**Hand-over after the customer visit: battery walking toy robot**

The customer is a toy company that assembles and packs on its own line and sells through supermarkets. It wants a battery walking toy robot for children from three years: an armoured space warrior with a weapon in each hand. The robots beside it on the shelf only walk. This one has to put on a show by itself.

- It walks forward on moving legs over a smooth hard floor, at 25 mm/s or more at 4.5 V, and stays upright.
- After at least 5 s of walking it stops, turns its upper body through at least one full turn, and walks on, untouched. It has lights and music.
- Arms and weapons are posed by hand and stay where they are put.
- It runs on AA cells, 4.5 V, and draws 2 W.
- It fits the existing carton, 270 x 150 x 90 mm inside, with its arms down. It weighs at most 500 g with cells.
- Children will hold the legs or the body while it runs, and twist the upper body by hand. Neither may break it.
- EN 71-1 and EN 62115 apply. The cells are reached only with a tool, and the fastener stays on its cover. A cell put in backwards does no harm. Nothing comes off at a pull of 90 N. The muzzles are bright red.
- After a fall of 0.7 m the cells are still shut in.
- The body is blue with silver armour. A red body follows next season from the same tools.
- Volume is 200,000 a year. Operators on the line change often, so nothing may depend on skilled setting.
- Cost aim: 5 US dollars ex works, without cells and carton.

---

**A tall robot that must not fall over**

The carton lets the robot be almost 270 mm tall but only 90 mm deep. I put the centre of mass about 145 mm up, so the way it walks comes first.

Feet that lift are the obvious answer. The inner edge of each foot is 10.5 mm from the robot's middle, so every step would need a sideways lean of at least 4° (10.5/145), and a second motion in each leg. Driven wheels under stiff legs are cheaper, but the brief asks for moving legs. I choose a shuffle. Both legs swing in opposite directions, both feet stay on the floor, and rollers that turn only forwards make travel of it.

An eccentric with 1.6 mm throw works in a slot of each leg bar, 18.4 mm from the hip pin. That swings the leg 5° each way (asin 1.6/18.4). Over 114 mm from hip to ankle, the foot moves 19.9 mm per half turn. Both legs lean by nearly the same angle, so both feet stay level in height to 0.1 mm. A link beside each bar makes a parallelogram, 18 mm wide, which keeps the sole flat. With all 4.1 N of weight on the heel roller, the link carries 4.1 x 30.5/18 = 7 N. Its H section in ABS buckles at π² x 2300 x 25/114² = 44 N.

At a light-running 91 rpm the push-off peaks at 9.5² x 9.9 mm = 0.9 m/s², or 0.09 g. The heel rollers stand 21.5 mm behind the middle, so the robot tips at 21.5/145 = 0.15 g if its mass sits over that middle, and it may sit at most 21.5 - 0.09 x 145 = 8 mm behind it. The cells are further back, so the centre of mass must be worked out from the model before release, and this margin needs a test. A rib 0.9 mm off the floor behind the heel rollers catches it.

**One motor, two jobs, no wire across the waist**

Two motors and a timer chip would be simple to think about. But the cost aim counts against a second motor and its driver, and a motor below a waist that turns endlessly would need sliding contacts. One size 130 motor stands upright in the chest with cells, board and switch. Only a shaft goes down to the legs, through a hollow waist post, and its pinion turns a crown gear on the crankshaft. Cells in the legs would put the weight lower, but their leads would have to cross hips and waist.

The changeover is mechanical. One pinion drives two coaxial gears of 36 and 35 teeth, which creep one turn apart in 36 turns of the 35-tooth one. A ramp on one lifts the other by 3.5 mm, from the walking output to the turning output, and a light spring returns it. The order matters. It leaves the walk gear at 1.5 mm, its pin frees the waist at 1.7, and it enters the turn gear at 2.0, so it never drives a locked waist. The pin can drop back only when the chest faces ahead. The ramp keeps the gear in the turning output for about 10 turns, and 4.1 of them turn the waist once, so the chest makes two or three full turns. About 23 turns of walking remain: nearly 6 s at the light-running speed, more under load.

The reduction to the crank is 26/8 x 34/8 x 35/10 x 30/35 x 30/10 = 124, so the motor's 8,000 rpm at 1 mN m gives 64 rpm. To the waist it is 199, or 40 rpm.

**What a child does to it**

Each output drives through a spring clutch that slips at about 20 mN m. At the crank that is 20 x 3 x 0.9 = 54 mN m, and at the foot 54/9.9 = 5.5 N. That exceeds the robot's weight, so the tyres skid before the clutch slips in normal walking. At slip the motor gives only 20/(41.4 x 0.9⁴) = 0.7 mN m, so a held leg cannot stall it.

Twisting the locked chest is a different load, as the pin would take it. The pin therefore sits in a disc with two sprung arms that click into four notches of the pelvis. I estimate that they let go at about 0.25 N m, more than three times the 20 x 4 x 0.9 = 72 mN m that the drive can give the waist. The price is that the chest can stay a quarter turn off until the child clicks it back.

The arms turn in O-rings squeezed by a fifth. I expect 60 mN m at the shoulder, 30 at the elbow and 7 at the gun. An arm held level needs about 24 g x 55 mm = 13 mN m at the shoulder, and less at the elbow. The gun's 7 mN m would hold even 24 g at 29 mm from its pivot.

**Shells, gears and what their moulds ask**

At 200,000 a year a mould of 5,000 dollars adds 2.5 cents, so all plastic pieces are injection moulded. Shells are ABS for the falls, 1.5 mm thick, and 1.3 in legs and feet. Clear red polystyrene is kept for visor, chest lenses and muzzle tips. The blue is in the plastic, so the red version needs only other pellets. The silver armour is painted.

Limbs and guns part left and right; head, chest and pelvis part front and back. Walls have about 1° of draft, and the notches where bar and link pass the leg shells, and core and cavity meet, lean 4°. The cost aim also makes me share moulds: the two hip frame halves are alike, and one shin guard fits both legs.

Gears, cranks, rollers, leg bars and waist post are acetal, which runs greased on steel. Acetal and ABS shrink differently, so the leg bar has one round hole and one slot for the shell's bosses. Shafts with steps and collars are cold headed. Their shoulders stop the pressed gears, so no operator sets a depth. The motor pinion is the exception, because the bought shaft is plain. Its press tool has a hole 3 mm deep, and the shaft stops on the floor of it.

On square ends an eccentric would also go on a quarter or half a turn off. So each end is round with a single flat, 0.6 mm from the axis, and the eccentric has a hole of the same D shape. The step behind the flat stops it at its depth. A roller with like ends could be laid in end for end, and would then turn only backwards. So one end has a 3.6 mm neck, which drops into a 4.2 mm fork in the sole. The other end stays nearly 3 mm too high on the fork, and the foot can't close.

**Cells, leads and bought parts**

Three AA cells lie side by side in the back. Each contact stands 0.7 mm back between spacers. A plus pip, at least 1 mm high, reaches it; the flat end of a reversed cell does not. The door has two tabs and a captive M2 screw in a staked steel nut.

A 2 A slide switch breaks the plus lead. One board carries four keyed sockets. Its voice chip and resettable fuse aren't in the model yet. Two pairs of leads rise through the neck to the speaker and the eye lamps. Motor, switch, speaker, lamps, plugs, O-rings and screws are bought.

**Order of assembly and service**

Feet are closed round rollers, bars and links, then the leg shells round the bars. The legs slide onto the hip pins, the eccentrics are pressed on, the gearbox stands in the hip frame, and the pelvis closes round them. Gearbox, head and arms go into the chest front. The back is plugged in on a loop of lead and screwed on with four screws. The same four open it for repair, once the door and the cells are out.

**Check against the brief**

- Speed: met at 4.5 V by calculation. Ratchet and slot play cost up to 4.4 mm a push, which leaves 2 x 15.5 mm x 64/60 = 33 mm/s. Tired cells will be slower.
- Staying upright: to be tested.
- Walking time and turn: met, nearly 6 s at the fastest and at least two turns.
- Lights and music: lamps and speaker are fitted, but the voice chip still has to be placed on the board; loudness to be tested.
- Poses: met by estimate; friction to be tested.
- Supply: met, 4.5 V. Power: met by calculation with nothing to spare, and to be tested. Motor 1.7 W and lamps 0.2 W make 1.9 W. Sound at full volume would add up to 0.25 W and make 2.15 W, so the voice chip's recordings are stored quieter and draw 0.1 W at most. That makes 2.0 W, and costs 4 dB of loudness. If the robot draws more, the lamps need larger resistors.
- Carton: met only with the feet level: 266 high, about 141 wide, 80 deep. Stopped in mid-stride, the feet stand up to 19.9 mm apart and make it 100 deep, so it must be switched off with the feet level. By hand that takes luck, so the test station must do it.
- Mass: the budget is 375 g with cells and my estimate runs nearer 420 g. Both are under 500 g; to be weighed.
- Holding and twisting: clutches and click disc are there; to be tested.
- Cells behind a tool, captive fastener, reversed cell, red muzzles: met.
- 90 N pull, 0.7 m fall and the rest of EN 71-1 and EN 62115: to be tested, the cemented armour first.
- Red version: met.
- No skilled setting: met for the motor pinion, the eccentrics and the rollers, but missed for the plugs. The pinion's press tool has a fixed stop, and eccentrics and rollers fit only the right way round. Supply and motor plugs fit each other's sockets, which would bypass the fuse, and so do those of head and lamps. One socket of each pair must get another number of poles.
- Cost: not costed. One motor, no sensors and the shared moulds serve it.

design.py (build123d, millimetres) builds the pieces and their assembly, and ends with product, the parts list, where each made piece names the folder of its shop programs. Its other words: bodies: what moves as one, the first standing still; joins: how the copies of a body hold; joints: a tree, each at 0 in the pose drawn; stops: copies that meet at the end of a range; loops: pins that close a linkage; couples: gears, screws, belts and cables; rolls: how it runs on the floor; springs: their two ends; cables: drawn only; order: each copy with the way it comes from, and how far; show: about six seconds of the product at work; along: threaded on before the wire is fixed; bends: pressed aside as the other moves; yearly: how many are made in a year; spec: the ratings, loads, sizes and flows of such a product; drives: what moves each axis; tools: tool points with their payload. Part 1 of 4:

FILE: design.py
import math
from bisect import bisect
from functools import cache
from itertools import accumulate

from build123d import *


# ---------------------------------------------------------------- main sizes
WALL, LEG_WALL = 1.5, 1.3  # shells; those of legs and feet
RIB = 1.3
DRAFT, SHUT_OFF = 1.0, 4  # on walls, and on the edges of notches where core and cavity shut on each other
CORNER, ROOT = WALL / 2, 0.5  # inside radii: between walls, and at the roots of ribs and bosses
ANKLE_Z, HIP_Z = 17, 131
WAIST_Z, SHOULDER_Z, NECK_Z = 163, 195, 214
LEG_X, ARM_X = 24, 51
ELBOW = (-2.5, -44)  # y, z from the shoulder
GRIP = (-10, -45)  # y, z of the gun's pivot from the elbow
RAISED = {1: 39, -1: 39}  # upper arms forward, left and right
BENT = {1: 10, -1: 34}  # elbows
ELBOW_SWING = 70

FRONT, SIDE, PLAN = Plane.XZ, Plane.YZ, Plane.XY  # partings: head, chest and pelvis; limbs and guns; feet and gears


# ---------------------------------------------------------------- forms
# On a parting plane, u runs across, v up and w out of it. "side" is 1 or -1 along w. "grow" moves a form's faces out, or in for the room inside.


def polar(r, degrees, centre=(0, 0)):
    return centre[0] + r * math.cos(math.radians(degrees)), centre[1] + r * math.sin(math.radians(degrees))


def flipped(points):
    return [(-u, v) for u, v in reversed(points)]


def both(*outlines):
    """Each outline, and its mirror image."""
    return [*outlines, *map(flipped, outlines)]


def whole(half):
    """A symmetric outline from its right half."""
    return [*half, *(p for p in flipped(half) if p[0])]


def box(u0, u1, v0, v1):
    return [(u0, v0), (u1, v0), (u1, v1), (u0, v1)]


def offset_outline(points, by):
    turn = math.copysign(1, sum(a[0] * b[1] - b[0] * a[1] for a, b in zip(points, [*points[1:], points[0]])))
    out = []
    for k, here in enumerate(points):
        a, b = (Vector(here) - Vector(points[k - 1])).normalized(), (Vector(points[(k + 1) % len(points)]) - Vector(here)).normalized()
        step = Vector(a.Y + b.Y, -a.X - b.X) * (turn * by / (1 + a.dot(b)))
        out.append((here[0] + step.X, here[1] + step.Y))
    return out


def stroke(points, width=0.6):
    """The outline of a line through the points."""
    ways = [(Vector(b) - Vector(a)).normalized() for a, b in zip(points, points[1:])]
    steps = [Vector(a.Y + b.Y, -a.X - b.X) * (width / 2 / (1 + a.dot(b))) for a, b in zip([ways[0], *ways], [*ways, ways[-1]])]
    return [(p[0] + s.X, p[1] + s.Y) for p, s in zip(points, steps)] + [(p[0] - s.X, p[1] - s.Y) for p, s in zip(points[::-1], steps[::-1])]


def prism(on, outline, w0, w1, draft=DRAFT):
    """The outline at w0, drawn to w1 and widening on the way by the draft."""
    wide = offset_outline(outline, abs(w1 - w0) * math.tan(math.radians(draft)))
    near, far = ([on.from_local_coords((u, v, w)) for u, v in ring] for ring, w in ((outline, w0), (wide, w1)))
    rings = [near, far, *([near[k - 1], near[k], far[k], far[k - 1]] for k in range(len(near)))]
    return Solid(Shell([Face(Wire.make_polygon(ring)) for ring in rings]))


def turned(start, way, profile):
    """A profile of (radius, length) revolved about the line from start along way; a third number bows the edge that ends there."""
    plane = Plane(start, z_dir=way)
    points, edges = [plane.from_local_coords((p[0], 0, p[1])) for p in profile], []
    for k, (a, b) in enumerate(zip([points[-1], *points], points)):
        bow = profile[k][2] if len(profile[k]) > 2 else 0
        out = plane.y_dir.cross(b - a).normalized() * bow
        edges.append(Edge.make_bezier(a, (a + b) / 2 + out * 2, b) if bow else Edge.make_line(a, b))
    return Solid.revolve(Face(Wire(edges)), 360, Axis(start, way))


def peg(on, at, d, w0, w1, draft=0.6):
    """Round, d across at w0, and widening toward w1 by the draft."""
    length = abs(w1 - w0)
    return turned(on.from_local_coords((*at, w0)), on.z_dir * math.copysign(1, w1 - w0), [(0, 0), (d / 2, 0), (d / 2 + length * math.tan(math.radians(draft)), length), (0, length)])


def bullet(start, way, r, length, grow=0):
    """A barrel with a round nose."""
    r, length = r + grow, length + grow
    return turned(start, way, [(0, min(grow, 0)), (r, min(grow, 0)), (r - 0.15, length - r), (0, length, 0.33 * r)])


def eased(rows, v):
    """The row at v, on curves through the rows that never overshoot."""
    k = min(max(bisect([r[0] for r in rows], v) - 1, 0), len(rows) - 2)
    h = rows[k + 1][0] - rows[k][0]
    t = min(max((v - rows[k][0]) / h, 0), 1)
    rates = [[(q - p) / (b[0] - a[0]) for p, q in zip(a, b)] for a, b in ((rows[i], rows[i + 1]) for i in (max(k - 1, 0), k, min(k + 1, len(rows) - 2)))]
    first, last = ([2 * p * q / (p + q) if p * q > 0 else 0 for p, q in zip(a, b)] for a, b in zip(rates, rates[1:]))
    return [(1 + 2 * t) * (1 - t) ** 2 * a + t * (1 - t) ** 2 * h * p + t * t * (3 - 2 * t) * b + t * t * (t - 1) * h * q for a, b, p, q in zip(rows[k], rows[k + 1], first, last)]


def levels(rows, signs, grow, v0, v1, count):
    """Rows at even steps from v0 to v1, moved square to the surface by grow; signs says which way is out for each size."""
    def row(v):
        near = [(eased(rows, v + grow * math.sin(a)), grow * math.cos(a)) for a in (k * math.pi / 16 for k in range(-7, 8))]
        return [v, *(s * (max if grow > 0 else min)(s * r[i] + g for r, g in near) for i, s in enumerate(signs, 1)), *eased(rows, v)[len(signs) + 1:]]
    fine = [row(v0 + (v1 - v0) * k / 60) for k in range(61)]
    run = [0, *accumulate(math.hypot(b[0] - a[0], max(abs(q - p) for p, q in zip(a[1:len(signs) + 1], b[1:]))) for a, b in zip(fine, fine[1:]))]
    spots = [(min(bisect(run, s := run[-1] * k / (count - 1)), 60) - 1, s) for k in range(count)]
    return [row(v0 + (v1 - v0) * (i + (s - run[i]) / (run[i + 1] - run[i])) / 60) for i, s in spots]


def arch(half, high, n, lean, count):
    """Points at even steps over an arch; n: 2 is an ellipse, 3 full, 6 nearly square."""
    turns = [k * math.pi / 200 for k in range(201)]
    rise = [math.sin(t) ** (2 / n) if 0 < k < 200 else 0 for k, t in enumerate(turns)]
    fine = [((half - lean * r) * math.copysign(abs(math.cos(t)) ** (2 / n), math.cos(t)), high * r) for t, r in zip(turns, rise)]
    run = [0, *accumulate(math.dist(a, b) for a, b in zip(fine, fine[1:]))]
    spots = [(min(bisect(run, s := run[-1] * k / count), 200) - 1, s) for k in range(count + 1)]
    return [tuple(p + (q - p) * (s - run[i]) / (run[i + 1] - run[i]) for p, q in zip(fine[i], fine[i + 1])) for i, s in spots], run[-1] / count


@cache
def bulge(on, rows, side, grow=0, cap=60, count=12):
    """One side of a body, lofted through rows (v, u0, u1, depth, n), with drafted ends; cap flattens it."""
    v0, v1, base, sections = rows[0][0] - grow, rows[-1][0] + grow, 1.5 if grow < 0 else 0.5, []
    laid = levels(rows, (-1, 1, 1), grow, v0 - 0.1, v1 + 0.1, count)
    for k, (v, u0, u1, depth, n) in enumerate(laid):
        a, b = laid[max(k - 1, 0)], laid[min(k + 1, count - 1)]
        steep = min(math.hypot(1, max(abs(b[1] - a[1]), abs(b[2] - a[2])) / (b[0] - a[0])), 3)
        lean = min(math.tan(math.radians(1.5 * DRAFT)) * steep * (depth + base), 0.3 * (u1 - u0))
        spots, step = arch((u1 - u0) / 2, depth + base, n, lean, 12)
        points = [on.from_local_coords(((u0 + u1) / 2 + u, v, side * (w - base))) for u, w in spots]
        ways = [(on.x_dir * -lean + on.z_dir * (way * side * (depth + base))).normalized() * step for way in (1, -1)]
        sections.append(Wire([Edge.make_spline(points, ways, parameters=list(range(13)), scale=False), Edge.make_line(points[-1], points[0])]))
    return Solid.make_loft(sections) & slab(on, v0, v1, side, cap + grow, grow < 0)


def slab(on, v0, v1, side, depth, past=0):
    """What lies on that side of the parting between v0 and v1, with draft."""
    lean = math.tan(math.radians(DRAFT))
    across = Plane(on.origin, x_dir=on.y_dir, z_dir=on.x_dir)
    return prism(across, [(v0 - past * lean, -side * past), (v1 + past * lean, -side * past), (v1 - depth * lean, side * depth), (v0 + depth * lean, side * depth)], -70, 70, 0)


def blended(rows, t):
    """The row at t, on the Bezier curves that the rows control."""
    return rows[0] if len(rows) == 1 else blended([[a + (b - a) * t for a, b in zip(*pair)] for pair in zip(rows, rows[1:])], t)


@cache
def mound(rows, grow=0, count=7):
    """A body lofted upward through plans, which the rows (z, x0, x1, y0, y1) control."""
    z0, z1, sections = rows[0][0] - (grow < 0), rows[-1][0] + grow, []
    first, last = -0.1 if len(rows) > 2 else -0.3, 1.08 + grow / 12
    for t in (first + (last - first) * k / (count - 1) for k in range(count)):
        (z, *sizes), (z_on, *sizes_on) = blended(rows, t), blended(rows, t + 0.001)
        x0, x1, y0, y1 = (a + math.copysign(1, a) * grow * math.hypot(1, (b - a) / (z_on - z)) for a, b in zip(sizes, sizes_on))
        ahead, behind = (arch((x1 - x0) / 2, abs(y), 3.8, 0, 12)[0][:-1] for y in (y0, y1))
        points = [Vector((x0 + x1) / 2 + way * u, way * w, z) for way, spots in ((1, behind), (-1, ahead)) for u, w in spots]
        sections.append(Wire([Edge.make_spline(points[12:] + points[:12], periodic=True, parameters=list(range(25)))]))
    return Solid.make_loft(sections) & prism(PLAN, box(-60, 60, -60, 60), z0, z1, 0)


@cache
def faceted(on, facets, side, grow=0, radius=0):
    """One side of a body with flat facets, each (a point, its normal) in u, v and depth, with rounded edges."""
    body = prism(on, box(-90, 90, -90, 90), -4 * side, 60 * side, 0)
    for (u, v, w), (du, dv, dw) in facets:
        normal = (on.x_dir * du + on.y_dir * dv + on.z_dir * (dw * side)).normalized()
        body = body.split(Plane(on.from_local_coords((u, v, w * side)) + normal * grow, z_dir=normal), Keep.BOTTOM)
    if radius + grow > 0.3:
        body = body.fillet(radius + grow, [e for e in body.edges() if on.to_local_coords(e.center()).Z * side > -3.9])
    return body & prism(on, box(-95, 95, -95, 95), -side * (grow < 0), 65 * side, 0)


def paired(*facets):
    """Each facet, and its mirror image where it has one."""
    return (*facets, *(((-p[0], *p[1:]), (-n[0], *n[1:])) for p, n in facets if n[0]))


def united(first, *others):
    return first.fuse(*others)


def coved(form, on, side, grow, radius=CORNER):
    """A form that is the room inside a shell has its corners rounded."""
    if grow > -RIB:
        return form
    return form.solid().fillet(radius, [e for e in form.edges() if on.to_local_coords(e.center()).Z * side > -0.9])


# ---------------------------------------------------------------- outer shapes
def centred(rows, side):
    """Rows (z, half width, depth in front, depth behind, n in front, n behind) for one side of the parting."""
    return tuple((r[0], -r[1], r[1], r[2 + (side < 0)], r[4 + (side < 0)]) for r in rows)


def sided(rows, side):
    """Rows (z, front, back, depth outward, depth inward, n outward, n inward) for one side of the parting."""
    return tuple((*r[:3], r[3 + (side < 0)], r[5 + (side < 0)]) for r in rows)


# Head, from the top of the chest.
SKULL = ((3, 12.5, 18, 12.5, 2, 2), (8, 15.5, 20, 15, 2, 2), (15, 18.5, 22.8, 18, 2, 2), (21, 20.3, 22.8, 20, 2, 2.1), (28, 21, 22, 21, 2, 2.1),
         (36, 19.8, 20.5, 20, 2, 2.1), (42, 16.5, 17, 17, 2, 2.1), (46.5, 11.5, 12, 12.5, 2, 2.1), (48.8, 6, 6.5, 7, 2, 2.1))
EARS = ((15, 22, 3, 3.5, 5, 5), (17, 25.4, 4.7, 6.5, 5, 5), (21, 27, 5.2, 8.4, 5, 5), (27, 27, 5.2, 8.4, 5, 5), (30.8, 25.4, 4.7, 6.5, 5, 5), (32.8, 22.3, 3, 3.5, 5, 5))
NECK_D = 23
NECK_GROOVE, NECK_FLANGE, NECK_FOOT = 20.5, 24, -3.1
CREST_BACK, BROW_Z = 5.5, 28
CREST_PLANE = FRONT.offset(CREST_BACK)
WING_PLANE = Plane(CREST_PLANE.origin, x_dir=(0, 0, -1), z_dir=FRONT.z_dir)
WING = ((2.5, -34.5, -29, 20, 1.8), (8, -38.5, -30, 19.4, 1.8), (15, -42.7, -33.2, 16, 1.8), (22, -46.7, -37.8, 10.8, 1.8), (26.5, -48.7, -42.2, 6.4, 1.9), (28.4, -49, -44.7, 3.9, 2), (29.2, -48.4, -46.6, 1.5, 2))
WING_ROOM = ((12, -38, -34.6, 13, 2), (16, -40.4, -36.6, 11.5, 2), (21, -43.6, -39.6, 8, 2), (24.5, -45.6, -42.6, 4.5, 2))
COMB = ((43.5, -4.4, 4.4, 18, 2.2), (45.5, -4.9, 4.9, 17.2, 2.2), (48, -5.3, 5.3, 15, 2.2), (50.3, -5.1, 5.1, 10.6, 2.2), (51.4, -3.8, 3.8, 5.6, 2.2), (51.8, -2, 2, 1.8, 2.2))
FOREHEAD = ((32.5, -6.5, 6.5, 18.8, 2.6), (37, -9.5, 9.5, 18.6, 2.6), (42, -11, 11, 17.2, 2.6), (45, -10.2, 10.2, 15.4, 2.6), (46.9, -7.4, 7.4, 12.4, 2.6))
FOREHEAD_ROOM = ((39, -6, 6, 15.6, 2.6), (42.5, -8, 8, 15.4, 2.6), (45, -6.6, 6.6, 13.6, 2.6), (47.2, -3.8, 3.8, 12.2, 2.4), (49.6, -3, 3, 6.5, 2.2))
LOBE = ((31, 3, 7, 18.2, 2), (35.5, 3.6, 11.4, 18.4, 2), (40, 5.6, 14.8, 15.6, 2), (43.2, 8.2, 16, 11.4, 2), (45, 10.6, 15.6, 6, 2))


def band(d, z0, z1, side, past=0):
    """Half of an upright round, between drafted ends."""
    return peg(PLAN, (0, 0), d, z0 - 1, z1 + 1, 0) & slab(FRONT, z0, z1, side, 30, past)


@cache
def head_skin(side, grow=0):
    neck = [band(NECK_GROOVE + 2 * grow, -6, 7, side, 1)] if grow else [band(NECK_D, 0.1, 6, side), band(NECK_GROOVE, -3, 2, side), band(NECK_FLANGE, NECK_FOOT, -1.8, side)]
    return united(bulge(FRONT, centred(SKULL, side), side, grow, count=16), bulge(FRONT, centred(EARS, side), side, grow), *neck)


# Chest, from its underside.
CHEST_TOP = NECK_Z - WAIST_Z
CHEST_SIDES = (((0, CHEST_TOP, 0), (0, 1, 0.02)), ((28.5, CHEST_TOP, 0), (0.62, 0.78, 0.04)), ((38, 35, 0), (1, 0, 0.03)), ((38, 23, 0), (0.88, -0.47, 0.04)), ((0, 10, 0), (0, -1, 0.02)))
LENS_FACET = ((10, 33.5, 37.5), (0.42, 0.35, 0.84))
BACK_Y = 19.5
BREAST = paired(*CHEST_SIDES, ((0, 34, 37.2), (0, 0.69, 0.72)), ((0, 47.8, 24), (0, 0.95, 0.3)), LENS_FACET, ((10, 33.5, 37.5), (0.18, -0.34, 0.92)), ((0, 33, 37.2), (0, -0.45, 0.89)))
BACK = paired(*CHEST_SIDES, ((0, 0, BACK_Y), (0, 0, 1)))
BELLY = ((0, 29.6, 33.3, 34, 2.9, 5), (8, 30.5, 33.8, 34, 3, 5), (17, 30.8, 32.8, 34, 3, 5), (28, 30, 29.5, 34, 2.8, 5))
BUCKLE = paired(((0, 23.5, 36.8), (0, -0.07, 1)), ((5.7, 23.5, 36.8), (0.75, -0.03, 0.66)), ((10.5, 0, 30), (1, 0, 0.05)), ((0, 23.5, 36.8), (0, 0.5, 0.87)), ((0, 3, 35), (0, -0.8, 0.6)), ((0, 1, 28), (0, -1, 0.05)), ((0, 31, 30), (0, 1, 0.05)))
BARRELS = ((24.6, 53, 3.3, 10), (33, 14.7, 3.1, 9))  # x, z, radius, length each way


@cache
def chest_skin(side, grow=0):
    barrels = [bullet((s * x, 0, z), (0, -side, 0), r, length, grow) for x, z, r, length in BARRELS for s in (1, -1)]
    depth = 60 if side > 0 else BAY_FLOOR if grow <= -WALL else BACK_Y  # behind, the belly's room ends at the cell bay
    forms = faceted(FRONT, BREAST if side > 0 else BACK, side, grow, 1.2), bulge(FRONT, centred(BELLY, side), side, grow, depth, 7)
    body = united(*(coved(form, FRONT, side, grow) for form in forms), *barrels)
    return body + coved(faceted(FRONT, BUCKLE, 1, grow), FRONT, 1, grow).split(FRONT.offset(26)) if side > 0 else body


# Pelvis, from the hip axis.
PELVIS_TOP = 30.5
PELVIS = ((-7, 34.5, 28.5, 25.5, 2.7, 2.7), (5, 36.3, 32.5, 28, 2.7, 2.7), (14, 34.8, 33.5, 28, 2.6, 2.7), (23, 31.5, 33.3, 27, 2.7, 2.8), (PELVIS_TOP, 28.3, 32.7, 25.5, 2.9, 3))
HEM = ((0, -4.6), (8, -4.2), (16, -2.2), (23, 1), (28.5, 5.2), (42, 6.2))
HIP_BARREL = (35.4, 14.5, 3.1, 10)


@cache
def pelvis_skin(side, grow=0):
    x, z, r, length = HIP_BARREL
    return united(coved(bulge(FRONT, centred(PELVIS, side), side, grow, count=8), FRONT, side, grow), *(bullet((s * x, 0, z), (0, -side, 0), r, length, grow) for s in (1, -1)))


# Leg, from the hip axis.
LEG = ((-100.5, -14, 18.5, 13.5, 11.5, 2.5, 2.7), (-88, -15, 22, 15.3, 13, 2.4, 2.6), (-70, -16, 25.3, 16.5, 14.5, 2.4, 2.5), (-55, -17.5, 22.3, 16, 14.5, 2.4, 2.5), (-43, -19, 15.3, 14.8, 13.5, 2.4, 2.5),
       (-30, -20.5, 18, 15.5, 14, 2.4, 2.6), (-14, -21.5, 22, 15.4, 14.5, 2.4, 2.8), (-3, -20.5, 21.3, 15, 14, 2.5, 2.8), (2.5, -17.5, 18.5, 12.3, 13, 2.5, 2.8))
KNEE = ((0, -43), 8, {1: 18, -1: 16})
SHIN = ((-97.5, 8.3, 17.3, -28), (-80, 8.3, 18.7, -27.5), (-62, 8.2, 19, -27.5), (-46, 7.2, 18, -28.3), (-30, 5, 16, -29.8), (-18, 3.6, 14.5, -31.2))  # z, half front, half width, front
# so that the hanging fists pass it
SHIN_EDGE = ((-1.5, -101), (-3.5, -73), (-7.5, -57), (-14.5, -44.5), (-21.7, -33), (-26.2, -23), (-28.5, -18))


@cache
def leg_skin(side, grow=0):
    at, d, high = KNEE
    return bulge(SIDE, sided(LEG, side), side, grow, count=20) + peg(SIDE, at, d + 2 * grow, side * (high[side] + grow), side * 8, 4)


@cache
def shin_skin(grow=0):
    sections = []
    for z, flat, half, front in levels(SHIN, (1, 1, -1), grow, SHIN[0][0] - 3, SHIN[-1][0] + 1, 8):
        flat -= 0.35 * grow
        flank = [(flat, front), (flat + 0.62 * (half - flat), 0.66 * (front - 0.2 * grow)), (half - 0.5, -8), (half, 2)]
        right, left = ([Vector(s * x, y, z) for x, y in flank] for s in (1, -1))
        sections.append(Wire([Edge.make_line(left[0], right[0]), Edge.make_spline(right, parameters=[0, 1, 2, 3]), Edge.make_line(right[-1], left[-1]), Edge.make_spline(left[::-1], parameters=[0, 1, 2, 3])]))
    return Solid.make_loft(sections)


@cache
def behind_shin(forward=0):
    """All that lies behind the shin guard's curved edge."""
    with BuildPart() as behind:
        with BuildSketch(SIDE):
            with BuildLine():
                edge = Spline([(y - forward, z) for y, z in SHIN_EDGE])
                Polyline(edge @ 1, (-70, SHIN_EDGE[-1][1]), (-70, 20), (40, 20), (40, -140), ((edge @ 0).X, -140), edge @ 0)
            make_face()
        extrude(amount=60, both=True)
    return behind.part


# Foot, from the floor under the ankle.
SOLE_Z, WELT_Z, FOOT_TOP = 1.5, 5.5, 27.8
FOOT = ((WELT_Z, -13.5, 28, -45.5, 34.5), (17.5, -13.1, 27.5, -44.8, 33.9), (23.5, -12.3, 23.8, -35, 28.5), (FOOT_TOP, -9.5, 17, -20, 20.5))
SOLE = ((-WELT_Z, *FOOT[0][1:]), (-SOLE_Z, -13.1, 27.6, -45.1, 34.1))
WELT = PLAN.offset(WELT_Z)


@cache
def foot_skin(side, grow=0):
    return mound(FOOT, grow) if side > 0 else mound(SOLE, grow, 3).mirror(PLAN)


# Upper arm, from the shoulder axis.
ARMOUR = ((-13, -20.3, 18.3, 18.3, 40, 2.15, 3), (-6, -20, 18, 18.3, 40, 2.15, 3), (2, -18.3, 16.3, 16.7, 40, 2.15, 3), (9, -15, 13, 13.5, 40, 2.15, 3), (14.5, -10, 8, 9.2, 40, 2.15, 3), (17.5, -4.5, 2.5, 4.4, 40, 2.15, 3))
ARMOUR_RIDGE = (((0, 18, 0), (0, 1, 0.16)), ((0, 15, 14), (0, 0.25, 1)), ((1.8, 16, 0), (1, 0.25, 0.05)), ((-3.8, 16, 0), (-1, 0.25, 0.05)), ((0, 0, 0), (0, -1, 0.05)))
BICEPS = ((-34.5, -12.3, 9.5, 10, 22, 2.6, 3), (-30, -13.5, 10.3, 11.3, 22, 2.6, 3), (-23, -14, 11, 11.8, 22, 2.6, 3), (-9, -13.3, 11, 11.8, 22, 2.6, 3))
ARM_INNER, ARMOUR_INNER, KNUCKLE_OUTER, KNUCKLE_R = 8.2, ARM_X - 38.4, 9.2, 9


@cache
def knuckle(side, grow=0):
    y, z = ELBOW
    depth, r = (KNUCKLE_OUTER if side > 0 else ARM_INNER - 0.2) + grow, KNUCKLE_R + grow
    with BuildPart() as tongue:
        with BuildSketch(SIDE.offset(-side * (grow < 0))):
            with Locations(ELBOW):
                Circle(r)
            Polygon((y - r, z), (y, z), (y, z - 5 - grow), (y + r + 0.5, z - 5 - grow), (y + r + 0.5, -31), (y - r, -31), align=None)
        extrude(amount=depth + (grow < 0), dir=(side, 0, 0))
        draft(tongue.faces().filter_by(lambda f: abs(f.normal_at().X) < 0.5), Plane((0, 0, 0), z_dir=(side, 0, 0)), DRAFT)
    return tongue.part


@cache
def upper_arm_skin(side, grow=0):
    armour = bulge(SIDE, sided(ARMOUR, side), side, grow, 60 if side > 0 else ARMOUR_INNER + 1)
    if side < 0:  # the face toward the chest falls away from the peg, for the slides of its mould
        across = Plane((0, 0, 0), x_dir=(0, 0, 1), z_dir=(0, 1, 0))
        armour &= prism(across, [(-30, 5), (-30, 0.5 - ARMOUR_INNER - grow), (0, -ARMOUR_INNER - grow), (30, 0.5 - ARMOUR_INNER - grow), (30, 5)], -40, 40, 0)
    biceps = bulge(SIDE, sided(BICEPS, side), side, grow, 60 if side > 0 else ARM_INNER, 5)
    forms = armour, biceps, knuckle(side, grow)
    return united(*forms, faceted(SIDE, ARMOUR_RIDGE, 1, grow, 1)) if side > 0 else united(*(coved(form, SIDE, side, grow) for form in forms))


# Forearm and fist, from the elbow axis.
WRIST_Z = -36
FOREARM = (((-11.8, -6, 0), (-1, -0.07, 0.03)), ((-6.8, 3, 0), (-0.87, 0.5, 0.02)), ((9.8, -3, 0), (1, -0.1, 0.03)), ((0, WRIST_Z, 0), (0, -1, 0.02)), ((0, 6.8, 0), (-0.45, 0.89, 0.02)), ((0, 6.8, 0), (0.5, 0.87, 0.02)))
CHEEKS = {1: (((0, 0, 11), (0, 0, 1)), ((-8.7, -6, 11), (-0.8, -0.06, 0.6)), ((8, -3, 11), (0.75, -0.08, 0.66))), -1: (((0, 0, 9.9), (0, 0, 1)), ((-9.2, -6, 9.9), (-0.8, -0.06, 0.6)), ((8.6, -3, 9.9), (0.75, -0.08, 0.66)))}
FIST = (((0, WRIST_Z - 0.2, 0), (0, 1, 0.02)), ((GRIP[0], 0, 0), (-1, 0, 0.02)), ((7.2, -45, 0), (1, 0.08, 0.03)), ((0, -53, 0), (0, -1, 0.05)), ((0, -45, 8.8), (0, 0.06, 1)), ((0, -48, 9), (0, -0.62, 0.78)),
        ((-7.3, -45, 8.8), (-0.75, 0, 0.66)), ((5.3, -45, 8.8), (0.75, 0.05, 0.66)), ((-10, -50, 0), (-0.7, -0.7, 0.04)), ((8, -48, 0), (0.75, -0.66, 0.04)))
FIST_DEPTH = {1: 0.4, -1: -2}  # the palm side is flatter, and passes the shin guards as the waist turns


def fist_skin(side, grow=0):
    return faceted(SIDE, tuple(((u, v, w and w + FIST_DEPTH[side]), normal) for (u, v, w), normal in FIST), side, grow, 1.8)


@cache
def forearm_skin(side, grow=0):
    return faceted(SIDE, FOREARM + CHEEKS[side], side, grow, 0.8)


# Guns, from their pivot on the front of the fist.
POD = ((-22.5, -15.9, -7.9, 4, 2), (-17, -16.6, -6.4, 5, 2), (-8, -17.3, -3.6, 6.5, 2.1), (4, -17.4, -2.2, 7.4, 2.2), (18, -15.4, -2, 7.2, 2.2), (28.5, -12.2, -2.3, 5.9, 2.1), (34, -9.8, -2.8, 4.2, 2), (37, -7.8, -4, 2.2, 2))
POD_AXIS, RIFLE_AXIS = -11.9, -11.4
RIFLE_BODY = (((-18, 0, 0), (-1, -0.05, 0.04)), ((-2, 0, 0), (1, 0, 0.04)), ((0, -11, 0), (0, -1, 0.04)), ((0, 18.5, 0), (0, 1, 0.1)), ((0, 0, 6.6), (0, 0, 1)), ((-14, 0, 6.6), (-0.72, -0.04, 0.7)), ((-3.6, 0, 6.6), (0.7, 0, 0.7)), ((-17, 15, 0), (-0.7, 0.7, 0.1)))
RIFLE_BARREL = ((-40, -15.2, -7.6, 3.7, 3), (-14, -17, -5.8, 5.4, 3))
RIFLE_TAIL = ((14.5, -14.7, -3.9, 5.1, 2.3), (22, -13, -5, 3.9, 2.2), (26.5, -10.5, -6.5, 2, 2))
GUN_GRIP = (((-0.2, 0, 0), (1, 0, 0.02)), ((-7, 0, 0), (-1, 0, 0.02)), ((0, 5.8, 0), (0, 1, 0.04)), ((0, -5.8, 0), (0, -1, 0.04)), ((0, 0, 5.6), (0, 0, 1)))


@cache
def pod_skin(side, grow=0):
    return united(bulge(SIDE, POD, side, grow, count=14), faceted(SIDE, GUN_GRIP, side, grow))


@cache
def rifle_skin(side, grow=0):
    collar = peg(PLAN, (0, RIFLE_AXIS), 8.4 + 2 * grow, -17, -8, 0) & slab(SIDE, -20, 0, side, 10, grow < 0)
    return united(faceted(SIDE, RIFLE_BODY, side, grow, 0.8), bulge(SIDE, RIFLE_BARREL, side, grow, count=3), bulge(SIDE, RIFLE_TAIL, side, grow, count=5), collar, faceted(SIDE, GUN_GRIP, side, grow))


# ---------------------------------------------------------------- features of the mouldings
SCREW_D, SCREW_HEAD, PILOT, CLEAR = 2.3, 4.4, 1.84, 2.5  # pan-head tapping screws for plastics
BOSS_D, WELL_D, TUBE_D, NEST = 5, 4.9, 7.3, 1
LINE = 0.35  # depth of panel lines
PIN_DRAFT = 0.6


def cut(*solids):
    add(list(solids), mode=Mode.SUBTRACT)


def raised(on, skin, outlines, low, high):
    """Relief: the outlines, standing out as far as the skin."""
    return skin.cut(prism(on, box(-150, 150, -150, 150), -100, 100, 0).cut(*(prism(on, o, high, low, PIN_DRAFT) for o in outlines))).solids()


def sunk(on, skin, outlines, low, high):
    """Panel lines and recesses: the outlines, down to the skin."""
    return [s for s in Compound(united(*(prism(on, o, low, high, PIN_DRAFT) for o in outlines)).solids()).cut(skin).solids() if s.volume > 0.01]


def ring(centre, a, b, count=12):
    return [(centre[0] + polar(a, 360 * k / count)[0], centre[1] + polar(b, 360 * k / count)[1]) for k in range(count)]


def reach(on, skin, at):
    """How far the skin stands from the parting there."""
    return max(abs(on.to_local_coords(p).Z) for p, _ in skin.find_intersection_points(Axis(on.from_local_coords((*at, 0)), on.z_dir)))


def rooted(room, on, side, *features):
    """The room less these ribs and bosses, each with a rounded root."""
    *pockets, room = room.solids().sort_by(SortBy.VOLUME)
    for body in features:
        skins, room = (room.shell(), body.shell()), room.cut(body).solid()
        room = room.fillet(ROOT, [e for e in room.edges() if on.to_local_coords(e @ 0.4).Z * side > 0.1 and all(skin.distance_to(e @ 0.4) < 0.001 for skin in skins)])
    return Compound([room, *pockets])


def hollow(on, side, room, *inside, rounded=()):
    """Shells the piece, and leaves its bosses and ribs standing; the rounded ones get a radius at the root."""
    room = rooted(room, on, side, *rounded) if rounded else room
    cut(*(room.cut(*inside) if inside else room).solids())
    across = prism(on, box(-150, 150, -150, 150), 0, -60 * side, 0)
    if over := [s for i in (*inside, *rounded) if (part := i & across) for s in part.solids()]:
        add(over)


def bosses(on, screws):
    """Screws are (u, v, seat): they come from behind the parting, through a well, into a boss that starts at seat."""
    return [peg(on, (u, v), BOSS_D, seat, 45, PIN_DRAFT) for u, v, seat in screws]


def pilots(on, skin, screws):
    floors = [min(reach(on, skin, polar(1, a, s)) for a in (10, 100, 190, 280)) - 1.2 for s in screws]
    return [pilot(on, s[:2], s[2], floor) for s, floor in zip(screws, floors)]


def pilot(on, at, mouth, floor):
    return peg(on, at, PILOT, mouth - math.copysign(0.5, floor - mouth), floor, -PIN_DRAFT + 0.05)


def wells(on, screws):
    return [peg(on, (u, v), TUBE_D, seat + NEST, -45, PIN_DRAFT) for u, v, seat in screws]


def well_holes(on, screws):
    nest, mouth = BOSS_D / 2 + 0.08, WELL_D / 2 + 60 * math.tan(math.radians(PIN_DRAFT))
    profile = [(0, NEST + 0.5), (nest + 0.3, NEST + 0.5), (nest + 0.02, NEST - 0.3), (nest, 0), (CLEAR / 2, 0), (CLEAR / 2, -WALL), (WELL_D / 2, -WALL), (mouth, -60 - WALL), (0, -60 - WALL)]
    return [turned(on.from_local_coords(s), on.z_dir, profile) for s in screws]


def screwed(on, side, skin, screws, *inside, wall=WALL, rounded=None):
    """Hollows one half of a shell, with its share of the screw joints; with rounded, these and the bodies that it lists get a radius at the root."""
    posts = (bosses if side > 0 else wells)(on, screws)
    if rounded is None:
        hollow(on, side, skin(side, -wall), *posts, *inside)
    else:
        hollow(on, side, skin(side, -wall), *inside, rounded=[*rounded, *posts])
    cut(*(pilots(on, skin(side), screws) if side > 0 else well_holes(on, screws)))


def hose(a, b, r, count):
    """A ribbed hose from a to b."""
    pitch = (Vector(b) - Vector(a)).length / count
    return turned(a, Vector(b) - Vector(a), [(0, 0), (0.75 * r, 0), *((0.75 * r, pitch * (k + 1), 0.25 * r) for k in range(count)), (0, pitch * count)])


def other_hand(part):
    with BuildPart() as mirrored:
        mirror(part, Plane.YZ)
    return mirrored.part


# ---------------------------------------------------------------- head
HEAD_SCREWS = ((0, 9.5, 6), (0, 41.5, 4))
VISOR = whole([(0, 21), (8, 21.1), (12.8, 21.7), (14.2, 22.6), (14.8, 24), (14.7, 25.7), (14, 26.9), (12.8, 27.4), (0, 27.4)])
VISOR_FLANGE = box(-15.8, 15.8, 19.6, 28.8)
PEEP = box(-2.1, 2.1, 33.6, 37.8)  # the square opening in the crest
MOUTH = paired(((0, 15, 24.5), (0, -0.4, 0.92)), ((4, 15, 24.5), (0.66, -0.33, 0.67)), ((0, 15, 24.5), (0, 0.72, 0.7)), ((0, 3.4, 19), (0, -1, 0.03)), ((7.5, 0, 0), (1, 0, 0.02)), ((0, 19, 0), (0, 1, 0)))
CHEEK = [(8.2, 14.6), (17.4, 16.2), (15.4, 11.5), (10.2, 6.5), (9.4, 4), (6.8, 4)]
CREST_PEGS, PEG_D = ((-10, 31.5), (10, 31.5)), 2.4
EYE_LAMP = (8.5, 24.3, -12)  # one each side of the nose: x, z, y of its flange
SPEAKER, SPEAKER_Y, SPEAKER_D, SPEAKER_TAGS = (0, 25.5), 13, 23, ((-3, -8), (3, -8))
LED_D, LED_FLANGE = 3, 3.8
SOUND_SLOTS = ((-6.4, 5), (-3.2, 7.5), (0, 8), (3.2, 7.5), (6.4, 5))  # height and half width
NECK_KEY = 3  # keeps the head facing ahead
NECK_RELIEF = box(8.2, 14, NECK_FOOT - 1, -1.7)  # room for the end of the motor's shaft
FLUTES, FLUTE_PITCH, FLUTE_DEPTH = 9, 1.5, 0.2  # on each side of the visor; they spread the light


def skull(side, grow):
    return bulge(FRONT, centred(SKULL, side), side, grow, count=16)


def visor_window():
    return prism(FRONT, VISOR, 12, 26, PIN_DRAFT)


def make_head_front():
    with BuildPart() as head:
        add(head_skin(1))
        add(faceted(FRONT, MOUTH, 1).split(FRONT.offset(12)))
        cut(*sunk(FRONT, faceted(FRONT, MOUTH, 1, -LINE), [box(-2.5, 2.5, z, z + 0.5) for z in (5.2, 6.9, 8.6, 10.3, 12, 13.6)], 17, 26))
        add(raised(FRONT, skull(1, 0.8), [whole([(0, 17.2), (9, 16.4), (17.3, 17.8), (17.6, 19.6), (9, 19.8), (0, 20.2)]), *both(CHEEK)], 6, 26))
        cut(*sunk(FRONT, skull(1, 0.35), both(*(stroke(line, 0.45) for line in (((9.8, 14.2), (8.4, 4.8)), ((11.6, 14.5), (10.7, 8)), ((13.4, 14.8), (12.7, 9.8)), ((15.1, 15.1), (14.5, 11.6))))), 7, 24))
        add(raised(FRONT, skull(1, 1), [box(-6.5, 6.5, 45, 52)], 0, CREST_BACK - 0.2))
        screwed(FRONT, 1, head_skin, HEAD_SCREWS)
        cut(prism(FRONT, NECK_RELIEF, -1, 13))
        cut(visor_window(), prism(FRONT, PEEP, 16, 24, 0), *(peg(FRONT, at, PEG_D + 0.1, 14, 26, 0) for at in CREST_PEGS))
    return head.part


def make_head_back():
    with BuildPart() as head:
        add(head_skin(-1))
        add(raised(FRONT, skull(-1, 1), [box(-6.5, 6.5, 45, 52)], 0, -18))
        cut(*sunk(FRONT, skull(-1, -LINE), both(stroke([(11.5, 44), (14.5, 37), (15.5, 28), (13.5, 17), (9, 8)], 0.5)), -5, -22))
        add(prism(FRONT, box(-NECK_KEY / 2, NECK_KEY / 2, -2.5, 0.8), -NECK_D / 2 + 0.3, -9))
        r = SPEAKER_D / 2
        seat = turned((0, SPEAKER_Y, SPEAKER[1]), (0, 1, 0), [(r + 0.1, -1.8), (r + 1.3, -1.8), (r + 1.5, 10), (r - 1.4, 10), (r - 1.2, 0), (r + 0.05, 0)])
        screwed(FRONT, -1, head_skin, HEAD_SCREWS, seat)
        cut(prism(FRONT, NECK_RELIEF, 1, -13))
        cut(*(prism(FRONT, box(-half, half, SPEAKER[1] + z - 0.8, SPEAKER[1] + z + 0.8), -15, -24, PIN_DRAFT) for z, half in SOUND_SLOTS))
    return head.part


def make_visor():
    with BuildPart() as visor:
        add(raised(FRONT, skull(1, -0.4), [offset_outline(VISOR, -0.2)], 9, 24))
        add(raised(FRONT, skull(1, -WALL - 0.12), [VISOR_FLANGE], 8, 24))
        cut(*sunk(FRONT, skull(1, -0.4 - FLUTE_DEPTH), both(*(box(x - 0.25, x + 0.25, 22.4, 26.5) for x in (k * FLUTE_PITCH for k in range(1, FLUTES + 1)))), 14, 24))
        x, z, y = EYE_LAMP
        cut(skull(1, -WALL - 1.22).cut(*(peg(FRONT, (s * x, z), LED_D + 2.3, 1 - y, 24) for s in (1, -1))))
        cut(*(peg(FRONT, (s * x, z), LED_D + 0.05, 5.6 - y, -y) for s in (1, -1)))  # the lamps' sockets
    return visor.part


LAMP_BOX = (5.2, 31.8, 45.7, 26.5)  # half width, bottom, top, front
# The ribs of the brow band are steps that face the front and run out behind, so that they draw without a side core
BROW_RIBS, BROW_RIB_Z, BROW_LEAN = ((18.6, 13.6), (19.6, 11.9), (20.6, 9.9), (21.5, 7.6)), (30.4, 35), 0.9  # x at the foot and front of each; their foot and top; how far they lean in


def wings(rows, grow=0):
    wing = bulge(WING_PLANE, rows, 1, grow, count=10)
    return wing, wing.mirror(Plane.YZ)


def crest_notches():
    """Where the crown of the head shows, beside the comb."""
    return [prism(FRONT, o, 11, 4, 3) for o in both([(6, 42), (16.3, 43), (18, 46), (18, 53), (6, 53)])]


def make_crest():
    half, low, top, front = LAMP_BOX
    face = Plane((0, -front, low), x_dir=(1, 0, 0), z_dir=(0, -1, 0.08))
    with BuildPart() as crest:
        add(raised(FRONT, skull(1, WALL), [whole([(0, BROW_Z + 0.5), (25, BROW_Z + 0.5), (25, 36), (17, 41.5), (14.5, 45.2), (8, 48.2), (0, 48.2)])], CREST_BACK - 1, 27))
        add(raised(FRONT, skull(1, WALL + 0.6), [box(-26, 26, BROW_Z, BROW_Z + 1.2), *both([(12.4, 30.4), (17, 30.4), (17, 33.4)])], CREST_BACK - 0.8, 27))
        for x, depth in BROW_RIBS:
            foot, head = BROW_RIB_Z
            add(raised(FRONT, skull(1, WALL + 0.6), both([(x - 2, foot), (x, foot), (x - BROW_LEAN, head), (x - BROW_LEAN - 2, head)]), max(depth - 3.5, CREST_BACK - 0.8), depth))
        for k, rows in enumerate((FOREHEAD, COMB, LOBE), 1):
            add(form := bulge(CREST_PLANE.offset(-0.1 * k), rows, 1, count=8))
        add(form.mirror(Plane.YZ))
        ridge = stroke([(5.5, 32.4), (15, 37.8), (26.5, 45.8)], 0.6)
        add([wing.cut(*sunk(FRONT, under, [line], 6.5, 27)) for wing, under, line in zip(wings(WING), wings(WING, -LINE), both(ridge))])
        add(prism(FRONT, box(-half, half, low, top), front + 1, 18).split(face, Keep.BOTTOM))
        add(prism(FRONT, whole([(0, 23), (1.2, 23.2), (2.1, 24), (3.2, 26.2), (4, 29.6), (0, 29.6)]), 25.2, 20, 8))  # nose
        with BuildSketch(FRONT.offset(23.4)):
            Polygon(*offset_outline(PEEP, 0.1), align=None)
        with BuildSketch(face.offset(0.05)):
            Polygon(*box(0.5 - half, half - 0.5, 0.5, top - low - 0.4), align=None)
        loft(mode=Mode.SUBTRACT)
        cut(prism(FRONT, PEEP, 18, 24, 0))
        split(bisect_by=CREST_PLANE.offset(0.05))
        cut(skull(1, 0.06).cut(*(peg(FRONT, at, PEG_D, 16.3, 26, 0) for at in CREST_PEGS)))
        cut(*crest_notches(), *wings(WING_ROOM, -0.01), bulge(CREST_PLANE, FOREHEAD_ROOM, 1, -0.01, count=7))
    return crest.part


# ---------------------------------------------------------------- legs
LEG_LENGTH = HIP_Z - ANKLE_Z
BAR_Y, LINK_Y = -9, 9  # leg bar and levelling link stand either side of the robot's weight, which keeps both pressed
BAR_T, HUB_T, HIP_D, PIN_D, FIT = 3, 4.6, 4, 3, 0.1  # the bar, its ankle hub and the link, hip and ankle pins and their play
EAR_D, EAR_END = 7.2, {1: 11.3, -1: 14.6}  # both halves of the leg bear on the hip pin
LEG_SCREWS = ((-4, -14, -BAR_T / 2 - 0.1 - NEST), (-4, -88, -BAR_T / 2 - 0.1 - NEST), (17, -70, 0))
SHIN_PEGS, SHIN_PEG_D = (-56, -86), 3.6
THIGH_LINES = ([(-17, -2.5), (8, -2.5), (17, -5)], [(-12.5, -10), (5, -9.5), (14, -11.5), (22, -17)], [(-11, -4), (-12.5, -10), (-18, -18.5)], [(-23, -19), (0, -18.6), (10, -20.5), (20, -28)])
CALF_LINES = ([(-4, -65), (8, -68), (26, -73.5)], [(-3, -80), (24, -87)], [(4, -48), (10, -61), (13, -69)], [(5, -45), (14, -49.5), (23, -55)])
KNEE_LINES = ([(-22, -31.1), (-13.5, -38.1), (-5.9, -43.8)], [(-4.9, -46.7), (-1.5, -65.2)])


def leg_notches(side):
    """Where bar and link, the shin guard's pegs and the link's hip pin pass the wall."""
    foot, bar, link = LEG[0][0], (BAR_T / 2 + 0.1) * side, (HUB_T / 2 + 0.2) * side
    ways = ((box(BAR_Y - 6.4, LINK_Y - 4, -4.5, 6), bar), (box(LINK_Y - 4.6, LINK_Y + 4.6, -4.5, 6.5), link), (box(BAR_Y - 2.2, -1.4, foot - 3, foot + 3), bar), (box(LINK_Y - 3.3, LINK_Y + 3.3, foot - 3, foot + 3), link),
            (box(LINK_Y - 2.4, LINK_Y + 2.4, -4, 7), -16 if side < 0 else 7.5))
    return [*(prism(SIDE, outline, depth, -side, SHUT_OFF) for outline, depth in ways), *(peg(FRONT, (0, z), SHIN_PEG_D + 0.12, 10, 22, 0) for z in SHIN_PEGS)]

@cache
def leg_half(side):
    at, d, high = KNEE
    with BuildPart() as leg:
        add(leg_skin(side))
        cut(*sunk(SIDE, leg_skin(side, -LINE), [stroke(line, 0.45) for line in (THIGH_LINES + CALF_LINES + KNEE_LINES if side > 0 else (THIGH_LINES[3], *CALF_LINES[:2]))], -0.5 * side, 18 * side))
        cut(turned((side * (high[side] - 0.4), *at), (side, 0, 0), [(1.3, 0), (2.4, 0), (2.7, 1), (1, 1)]))
        collars = [peg(SIDE, s[:2], 6.6, BAR_T / 2 + 0.1, 20, PIN_DRAFT) for s in LEG_SCREWS[:2]]  # shoulders for the leg bar
        screwed(SIDE, side, leg_skin, LEG_SCREWS, peg(SIDE, (BAR_Y, 0), EAR_D, side, 20 * side), *(collars if side > 0 else []), wall=LEG_WALL)
        add(peg(SIDE, (BAR_Y, 0), EAR_D, EAR_END[side] * side, side).cut(leg_skin(side, -LEG_WALL / 2)).solids())
        r, end = (HIP_D + FIT) / 2, EAR_END[side]
        mouth = [(r + 0.02, end - LEG_WALL), (0, end - LEG_WALL)] if side > 0 else [(r, end - 0.4), (r + 0.5, end + 0.1), (0, end + 0.1)]
        cut(turned((0, BAR_Y, 0), (side, 0, 0), [(0, 0), (r + 0.12, 0), *mouth]))
        cut(*leg_notches(side))
    return leg.part


def make_left_leg_outer():
    return leg_half(1)


def make_left_leg_inner():
    return leg_half(-1)


def make_right_leg_outer():
    return other_hand(leg_half(1))


def make_right_leg_inner():
    return other_hand(leg_half(-1))


SHIN_RIBS = (-51.8, 2.4, 12)  # first, pitch, count
SHIN_TOP = -20.3
SHIN_LINES = ([(14.4, -80.5), (13, -87), (9.6, -94.5)], [(2, -24.5), (4, -30.5), (5.6, -40.3), (7.2, -56), (7.4, -94.5)], [(6.9, -35), (12, -40.6), (14.9, -48.2)])
SHIN_CORNER = [(19, -79), (19, -95), (15, -93.3)]
SADDLE_W, SADDLE_T, SADDLE_GAP = 13, 0.9, 0.05  # a rib across each peg seats the guard on the leg, and is cemented to both its halves


def make_shin_guard():
    first, pitch, count = SHIN_RIBS
    with BuildPart() as guard:
        add(shin_skin())
        ribs = [box(9.4, 16 - 0.035 * (k - 4.5) ** 2, first - k * pitch - 0.55, first - k * pitch + 0.55) for k in range(count)]
        star = [polar(1.9 if k % 2 == 0 else 0.8, 90 + 36 * k, (10.5, -44)) for k in range(10)]
        add(raised(FRONT, shin_skin(0.5), [*both(*ribs, star), *(box(-4.6, 4.6, z - 0.9, z + 0.9) for z in (-47.5, -51, -54.5))], 11, 33))
        knee_cap = whole([(0, -26.5), (3.2, -31), (1.6, -34), (3.4, -37), (2.6, -41), (0, -42.8)])
        cut(*sunk(FRONT, shin_skin(-LINE), [box(-6.2, 6.2, -94.5, -61), box(-6.2, 6.2, -58.6, -58.1), knee_cap, *both(*(stroke(line, 0.4) for line in SHIN_LINES))], 12, 36))
        cut(*sunk(FRONT, shin_skin(-LINE), both(SHIN_CORNER), 10.5, 22))
        leg = Pos(0, -SADDLE_GAP, 0) * leg_skin(1)
        saddles = [prism(FRONT, box(-SADDLE_W / 2, SADDLE_W / 2, z - SADDLE_T / 2, z + SADDLE_T / 2), 13, 30, PIN_DRAFT).cut(leg, leg.mirror(Plane.YZ)) for z in SHIN_PEGS]
        cut(shin_skin(-LEG_WALL).cut(*saddles, *(peg(FRONT, (0, z), SHIN_PEG_D - 0.1, 12, 30) for z in SHIN_PEGS)))
        cut(behind_shin())
        add(slab(FRONT, SHIN[0][0], 0, 1, 60), mode=Mode.INTERSECT)
        with BuildSketch(FRONT.offset(20)):  # rounds the top
            with Locations((0, SHIN_TOP - 2)):
                Rectangle(40, 20)
            with Locations((0, SHIN_TOP - 17)):
                Ellipse(10, 17, mode=Mode.SUBTRACT)
        extrude(amount=20, mode=Mode.SUBTRACT)
    return guard.part


# ---------------------------------------------------------------- feet
ROLLER_X, ROLLER_YS, ROLLER_R, ROLLER_LENGTH = 5, (-35, 21.5), 5.5, 18.4
ROLLER_NECK, ROLLER_FORK = 3.6, (8.3, 10, 2.1, 3.6)  # the neck at one end of the roller, and the fork that lets only this end in: its reach along the axle, and its prongs' faces
HEEL_RIB, HEEL_CLEAR = (1, 13.5, 32.2, 33.4), 0.9  # it catches the robot when it is pushed back over its heel rollers
AXLE_D, AXLE_LENGTH, ANKLE_PIN = 2, 24, 10
PAWL_REACH, PAWL_Z, PAWL_T, PAWL_W, PAWL_EYE = 8.3, 8.9, 0.08, 3.4, 5  # its square eye lies between two ears of its post
FOOT_SCREWS = ((-6, -19.5, 3.5), (15, 5, 3.5))
FOOT_PIVOTS = ((BAR_Y, ANKLE_Z), (LINK_Y, ANKLE_Z))
STUD, NOZZLE, FOOT_PEG_D = (3, -33, 29), (22.8, 7, 27), 3.3  # x, y, top
STRAP = [(-8, -27), (11, -27), (17.6, -20), (20.6, -2), (33, -2), (33, -22), (13.5, -38), (-6.8, -38)]
STRAP_EDGE = Plane((0, -38, 17), x_dir=(1, 0, 0), z_dir=(0, 0.2, 1))
ANKLE_PLATE = [(15, -2), (24, -4), (27, -8), (33, -8), (33, 21), (25, 19.5), (14, 14)]
PLATE_T = 1.4
SOLE_STEP = [(26.8, -9), (29.3, -8), (29.5, 6), (28.7, 18), (27.9, 21), (25.8, 21.8)]  # the rim steps out under the ankle plate


@cache
def foot_upper():
    with BuildPart() as foot:
        add(foot_skin(1))
        add([peg(PLAN, (x, y), FOOT_PEG_D, top - 1.9, 14, PIN_DRAFT) for x, y, top in (STUD, NOZZLE)])
        keepers = [prism(PLAN, box(x - RIB / 2, x + RIB / 2, y - 2.4, y + 2.4), ROLLER_R + AXLE_D / 2 + 0.1, 30, PIN_DRAFT) for y in ROLLER_YS for x in (ROLLER_X - 10.9, ROLLER_X + 10.9)]
        keepers += [prism(PLAN, box(x - RIB / 2, x + RIB / 2, y - 2.2, y + 2.2), z + PIN_D / 2 + 0.02, 30, PIN_DRAFT) for y, z in FOOT_PIVOTS for x in (-3.9, 3.9)]
        screwed(WELT, 1, foot_skin, FOOT_SCREWS, *keepers, wall=LEG_WALL)
        cut(prism(PLAN, box(-HUB_T / 2 - 0.3, HUB_T / 2 + 0.3, BAR_Y - 6.4, LINK_Y + 4.5), FOOT_TOP + 1, FOOT_TOP - 2, 0))  # bar and link pass here
    return foot.part


@cache
def sole(hand):
    with BuildPart() as tray:
        add(foot_skin(-1))
        chairs = [prism(PLAN, box(ROLLER_X + s * 9.4, ROLLER_X + s * 13.2, y - 2.3, y + 2.3), ROLLER_R + AXLE_D / 2 + 0.05, 2) for y in ROLLER_YS for s in (1, -1)]
        near, far, inner, outer = ROLLER_FORK
        chairs += [prism(PLAN, box(ROLLER_X - hand * near, ROLLER_X - hand * far, y + s * inner, y + s * outer), ROLLER_R + AXLE_D / 2 + 0.05, 2) for y in ROLLER_YS for s in (1, -1)]  # the rollers' forks
        lugs = [prism(PLAN, box(s * (HUB_T / 2 + 0.25), s * (ANKLE_PIN / 2 + 1.1), y - 3.3, y + 3.3), z + PIN_D / 2 - 0.1, 2, PIN_DRAFT) for y, z in FOOT_PIVOTS for s in (1, -1)]
        posts = [peg(PLAN, (ROLLER_X, y + PAWL_REACH), BOSS_D, PAWL_Z, 2) for y in ROLLER_YS]
        posts += [prism(PLAN, box(ROLLER_X + s * x, ROLLER_X + s * (PAWL_EYE / 2 + 1.1), y + PAWL_REACH - half, y + PAWL_REACH + half), top, 2, PIN_DRAFT)
                  for y in ROLLER_YS for s in (1, -1) for x, half, top in ((1.5, 1.2, PAWL_Z), (PAWL_EYE / 2 + 0.07, 1.3, PAWL_Z + 0.8))]
        screwed(WELT, -1, foot_skin, FOOT_SCREWS, *chairs, *lugs, *posts, wall=LEG_WALL)
        add(prism(PLAN, box(*HEEL_RIB), HEEL_CLEAR, 2, 10))
        add(prism(PLAN, SOLE_STEP, SOLE_Z + 0.2, WELT_Z).cut(foot_skin(-1, -LEG_WALL / 2)))
        seats = [(ROLLER_X, y, ROLLER_R, AXLE_D + 0.08, AXLE_LENGTH) for y in ROLLER_YS] + [(0, y, z, PIN_D + 0.02, ANKLE_PIN) for y, z in FOOT_PIVOTS]
        for x, y, z, d, length in seats:  # open seats for the pins; the foot's ribs close them
            with BuildSketch(SIDE.offset(x)):
                with Locations((y, z + 1.5)):
                    SlotCenterToCenter(3, d, rotation=90)
            extrude(amount=length / 2 + 0.1, both=True, mode=Mode.SUBTRACT)
        cut(*(prism(PLAN, box(ROLLER_X - 9.2, ROLLER_X + 9.2, y - 5.4, y + 5.4), 0, 3.2, 0) for y in ROLLER_YS))  # windows for the rollers
        cut(*(pilot(PLAN, (ROLLER_X, y + PAWL_REACH), PAWL_Z, SOLE_Z + 1) for y in ROLLER_YS))
    return tray.part


@cache
def foot_armour():
    with BuildPart() as armour:
        add(raised(PLAN, foot_skin(1, PLATE_T), [STRAP], WELT_Z + 1, 32))
        split(bisect_by=STRAP_EDGE)
        add(raised(PLAN, foot_skin(1, PLATE_T + 0.4), [ANKLE_PLATE], WELT_Z + 0.3, 32))
        for (x, y, top), cap in ((STUD, [(2.7, -1.2), (2.4, -0.3), (0, 0, 0.1)]), (NOZZLE, [(2.3, -0.6), (2.2, 2), (1.2, 2), (1.1, 0.3), (0, 0.3)])):
            add(turned((x, y, top), (0, 0, 1), [(0, -12), (3.7, -12), (3.4, -1.5), *cap]))
        cut(foot_skin(1, 0.12), *(peg(PLAN, (x, y), FOOT_PEG_D + 0.1, top - 1.7, 10, PIN_DRAFT) for x, y, top in (STUD, NOZZLE)))
    return armour.part


def make_left_foot():
    return foot_upper()


def make_right_foot():
    return other_hand(foot_upper())


def make_left_sole():
    return sole(1)


def make_right_sole():
    return other_hand(sole(-1))


def make_left_foot_armour():
    return foot_armour()


def make_right_foot_armour():
    return other_hand(foot_armour())


# ---------------------------------------------------------------- pelvis
CRANK_Z, THROW, CRANK_SHAFT_D, ECCENTRIC = 16, 1.6, 3, 8
FRAME_X, FRAME_Y, FRAME_Z = 9.2, 13.1, (-3.9, 26.85)  # the hip frame, which carries hip pins, crankshaft and waist post
TONGUE_X, TONGUE_Z, TONGUE_DEPTH = 6.2, (8, 14), 2.2  # four tongues of the pelvis hold it
DISC_R, DISC_Z, DISC_FIT, CLICK = 21.6, (27, PELVIS_TOP + 0.1), 0.15, 1.2  # the waist post's index disc, and how far its two noses reach into the deck
CLICK_FLANKS = (60, 32)  # toward the arm's root and toward its end
PELVIS_SCREWS = tuple((s * 13.6, z, 14) for s in (1, -1) for z in (8.9, 22.9))
HIP_PLATE = [(22.5, 25.5), (22.5, 16), (25, 9.5), (29.5, 7), (40, 7.5), (40, 25.5)]


def pelvis_body(side, grow):
    return bulge(FRONT, centred(PELVIS, side), side, grow, count=8)


def nose(grow=0):
    """A nose of the index disc, on +x. Its flank toward the arm's end is the flatter one, as a push along the arm presses it into its notch."""
    tip, (pulled, pushed) = DISC_R + DISC_FIT + CLICK + grow, (0.25 + 2 / math.tan(math.radians(a)) for a in CLICK_FLANKS)
    return [(tip - 2, -pulled), (tip, -0.25), (tip, 0.25), (tip - 2, pushed)]


def pelvis_notches(side, past=1):
    """The hem over the thighs, and the opening for the index disc with its four notches; past: how far the opening reaches beyond the deck."""
    low, high = DISC_Z[0] + 0.6, PELVIS_TOP + 1
    return [prism(FRONT, [*flipped(HEM[1:]), *HEM, (HEM[-1][0], -12), (-HEM[-1][0], -12)], 36 * side, -side, PIN_DRAFT), peg(PLAN, (0, 0), 2 * (DISC_R + DISC_FIT), low, PELVIS_TOP + past, 0),
            *(prism(PLAN, nose(0.05), low, high, 0).rotate(Axis.Z, a) for a in (0, -90 * side, 180))]


def pelvis_half(side):
    with BuildPart() as pelvis:
        add(pelvis_skin(side))
        add(raised(FRONT, pelvis_body(side, 0.5), both(HIP_PLATE), 0, 34 * side))
        add(raised(FRONT, pelvis_body(side, 1.1), both(box(23.2, 40, 13.5, 15.5)), 7.5 * side, 34 * side))
        if side > 0:
            add(raised(FRONT, pelvis_body(1, 0.6), [stroke([(-19.8, 28.8), (-10.3, 11.8), (10.3, 11.8), (19.8, 28.8)], 1.3), whole([(0, 10.2), (5.6, 10.2), (4.4, 6.5), (5.6, -1), (0, -1)])], 22, 36))
            cut(*sunk(FRONT, pelvis_body(1, -LINE), both(stroke([(21.6, 27), (11.4, 9.2), (9.4, 3.5), (7.4, -1.4)], 0.45)), 20, 36))
            for s in (1, -1):
                add([hose((s * 14.8, -31.1, 29), (s * 11, -32.2, 20.5), 2.3, 6), hose((s * 10.9, -32.6, 20.4), (s * 8.3, -33, 15), 1.2, 4)])
            add(hose((-8, -33.1, 14.4), (8, -33.1, 14.4), 1.15, 11))
        rib = lambda outline, w: prism(FRONT, outline, w * side, 40 * side, PIN_DRAFT)
        x, top = TONGUE_X + 0.1, DISC_Z[0] - 0.5
        ribs = [rib([(x + RIB, -8), (x + RIB, top), (x, top), (x, -2.6), (-x, -2.6), (-x, top), (-x - RIB, top), (-x - RIB, -8)], FRAME_Y + 0.2)]  # a U that backs the hip frame
        ribs += [rib(o, 0) for o in both(box(LEG_X + BAR_T / 2 + 0.25, 40, 6.8, 6.8 + RIB))]  # they keep the legs on their pins
        tongues = [prism(FRONT, o, (FRAME_Y + 0.3 - TONGUE_DEPTH) * side, (FRAME_Y + 0.3) * side, 5) for o in both(box(TONGUE_X + 0.3, TONGUE_X + RIB - 0.1, TONGUE_Z[0] + 0.3, TONGUE_Z[1] - 0.3))]
        screwed(FRONT, side, pelvis_skin, PELVIS_SCREWS, *tongues, rounded=ribs)
        cut(*pelvis_notches(side))
    return pelvis.part


def make_pelvis_front():
    return pelvis_half(1)


def make_pelvis_back():
    return pelvis_half(-1)


HIP_PIN, HIP_SEAT, HIP_GRIP, HIP_COLLAR = 62, 4.2, 3, (5.2, 1.6)  # length, where it is pressed into each side of the frame, and its middle collar
BEARING_D, BEARING_X = 5.6, (6.2, LEG_X - BAR_T / 2 - 0.3)  # the crankshaft's tube reaches out to the crank
POST_FOOT_D = 12.2


def frame_block(grow):
    return prism(SIDE, offset_outline(box(-FRAME_Y, FRAME_Y, *FRAME_Z), grow), FRAME_X + grow, -(grow < 0), PIN_DRAFT)


def frame_notches():
    """For the tongues of the pelvis."""
    return [prism(SIDE, o, TONGUE_X, FRAME_X + 1) for o in both(box(FRAME_Y - TONGUE_DEPTH, FRAME_Y + 1, *TONGUE_Z))]
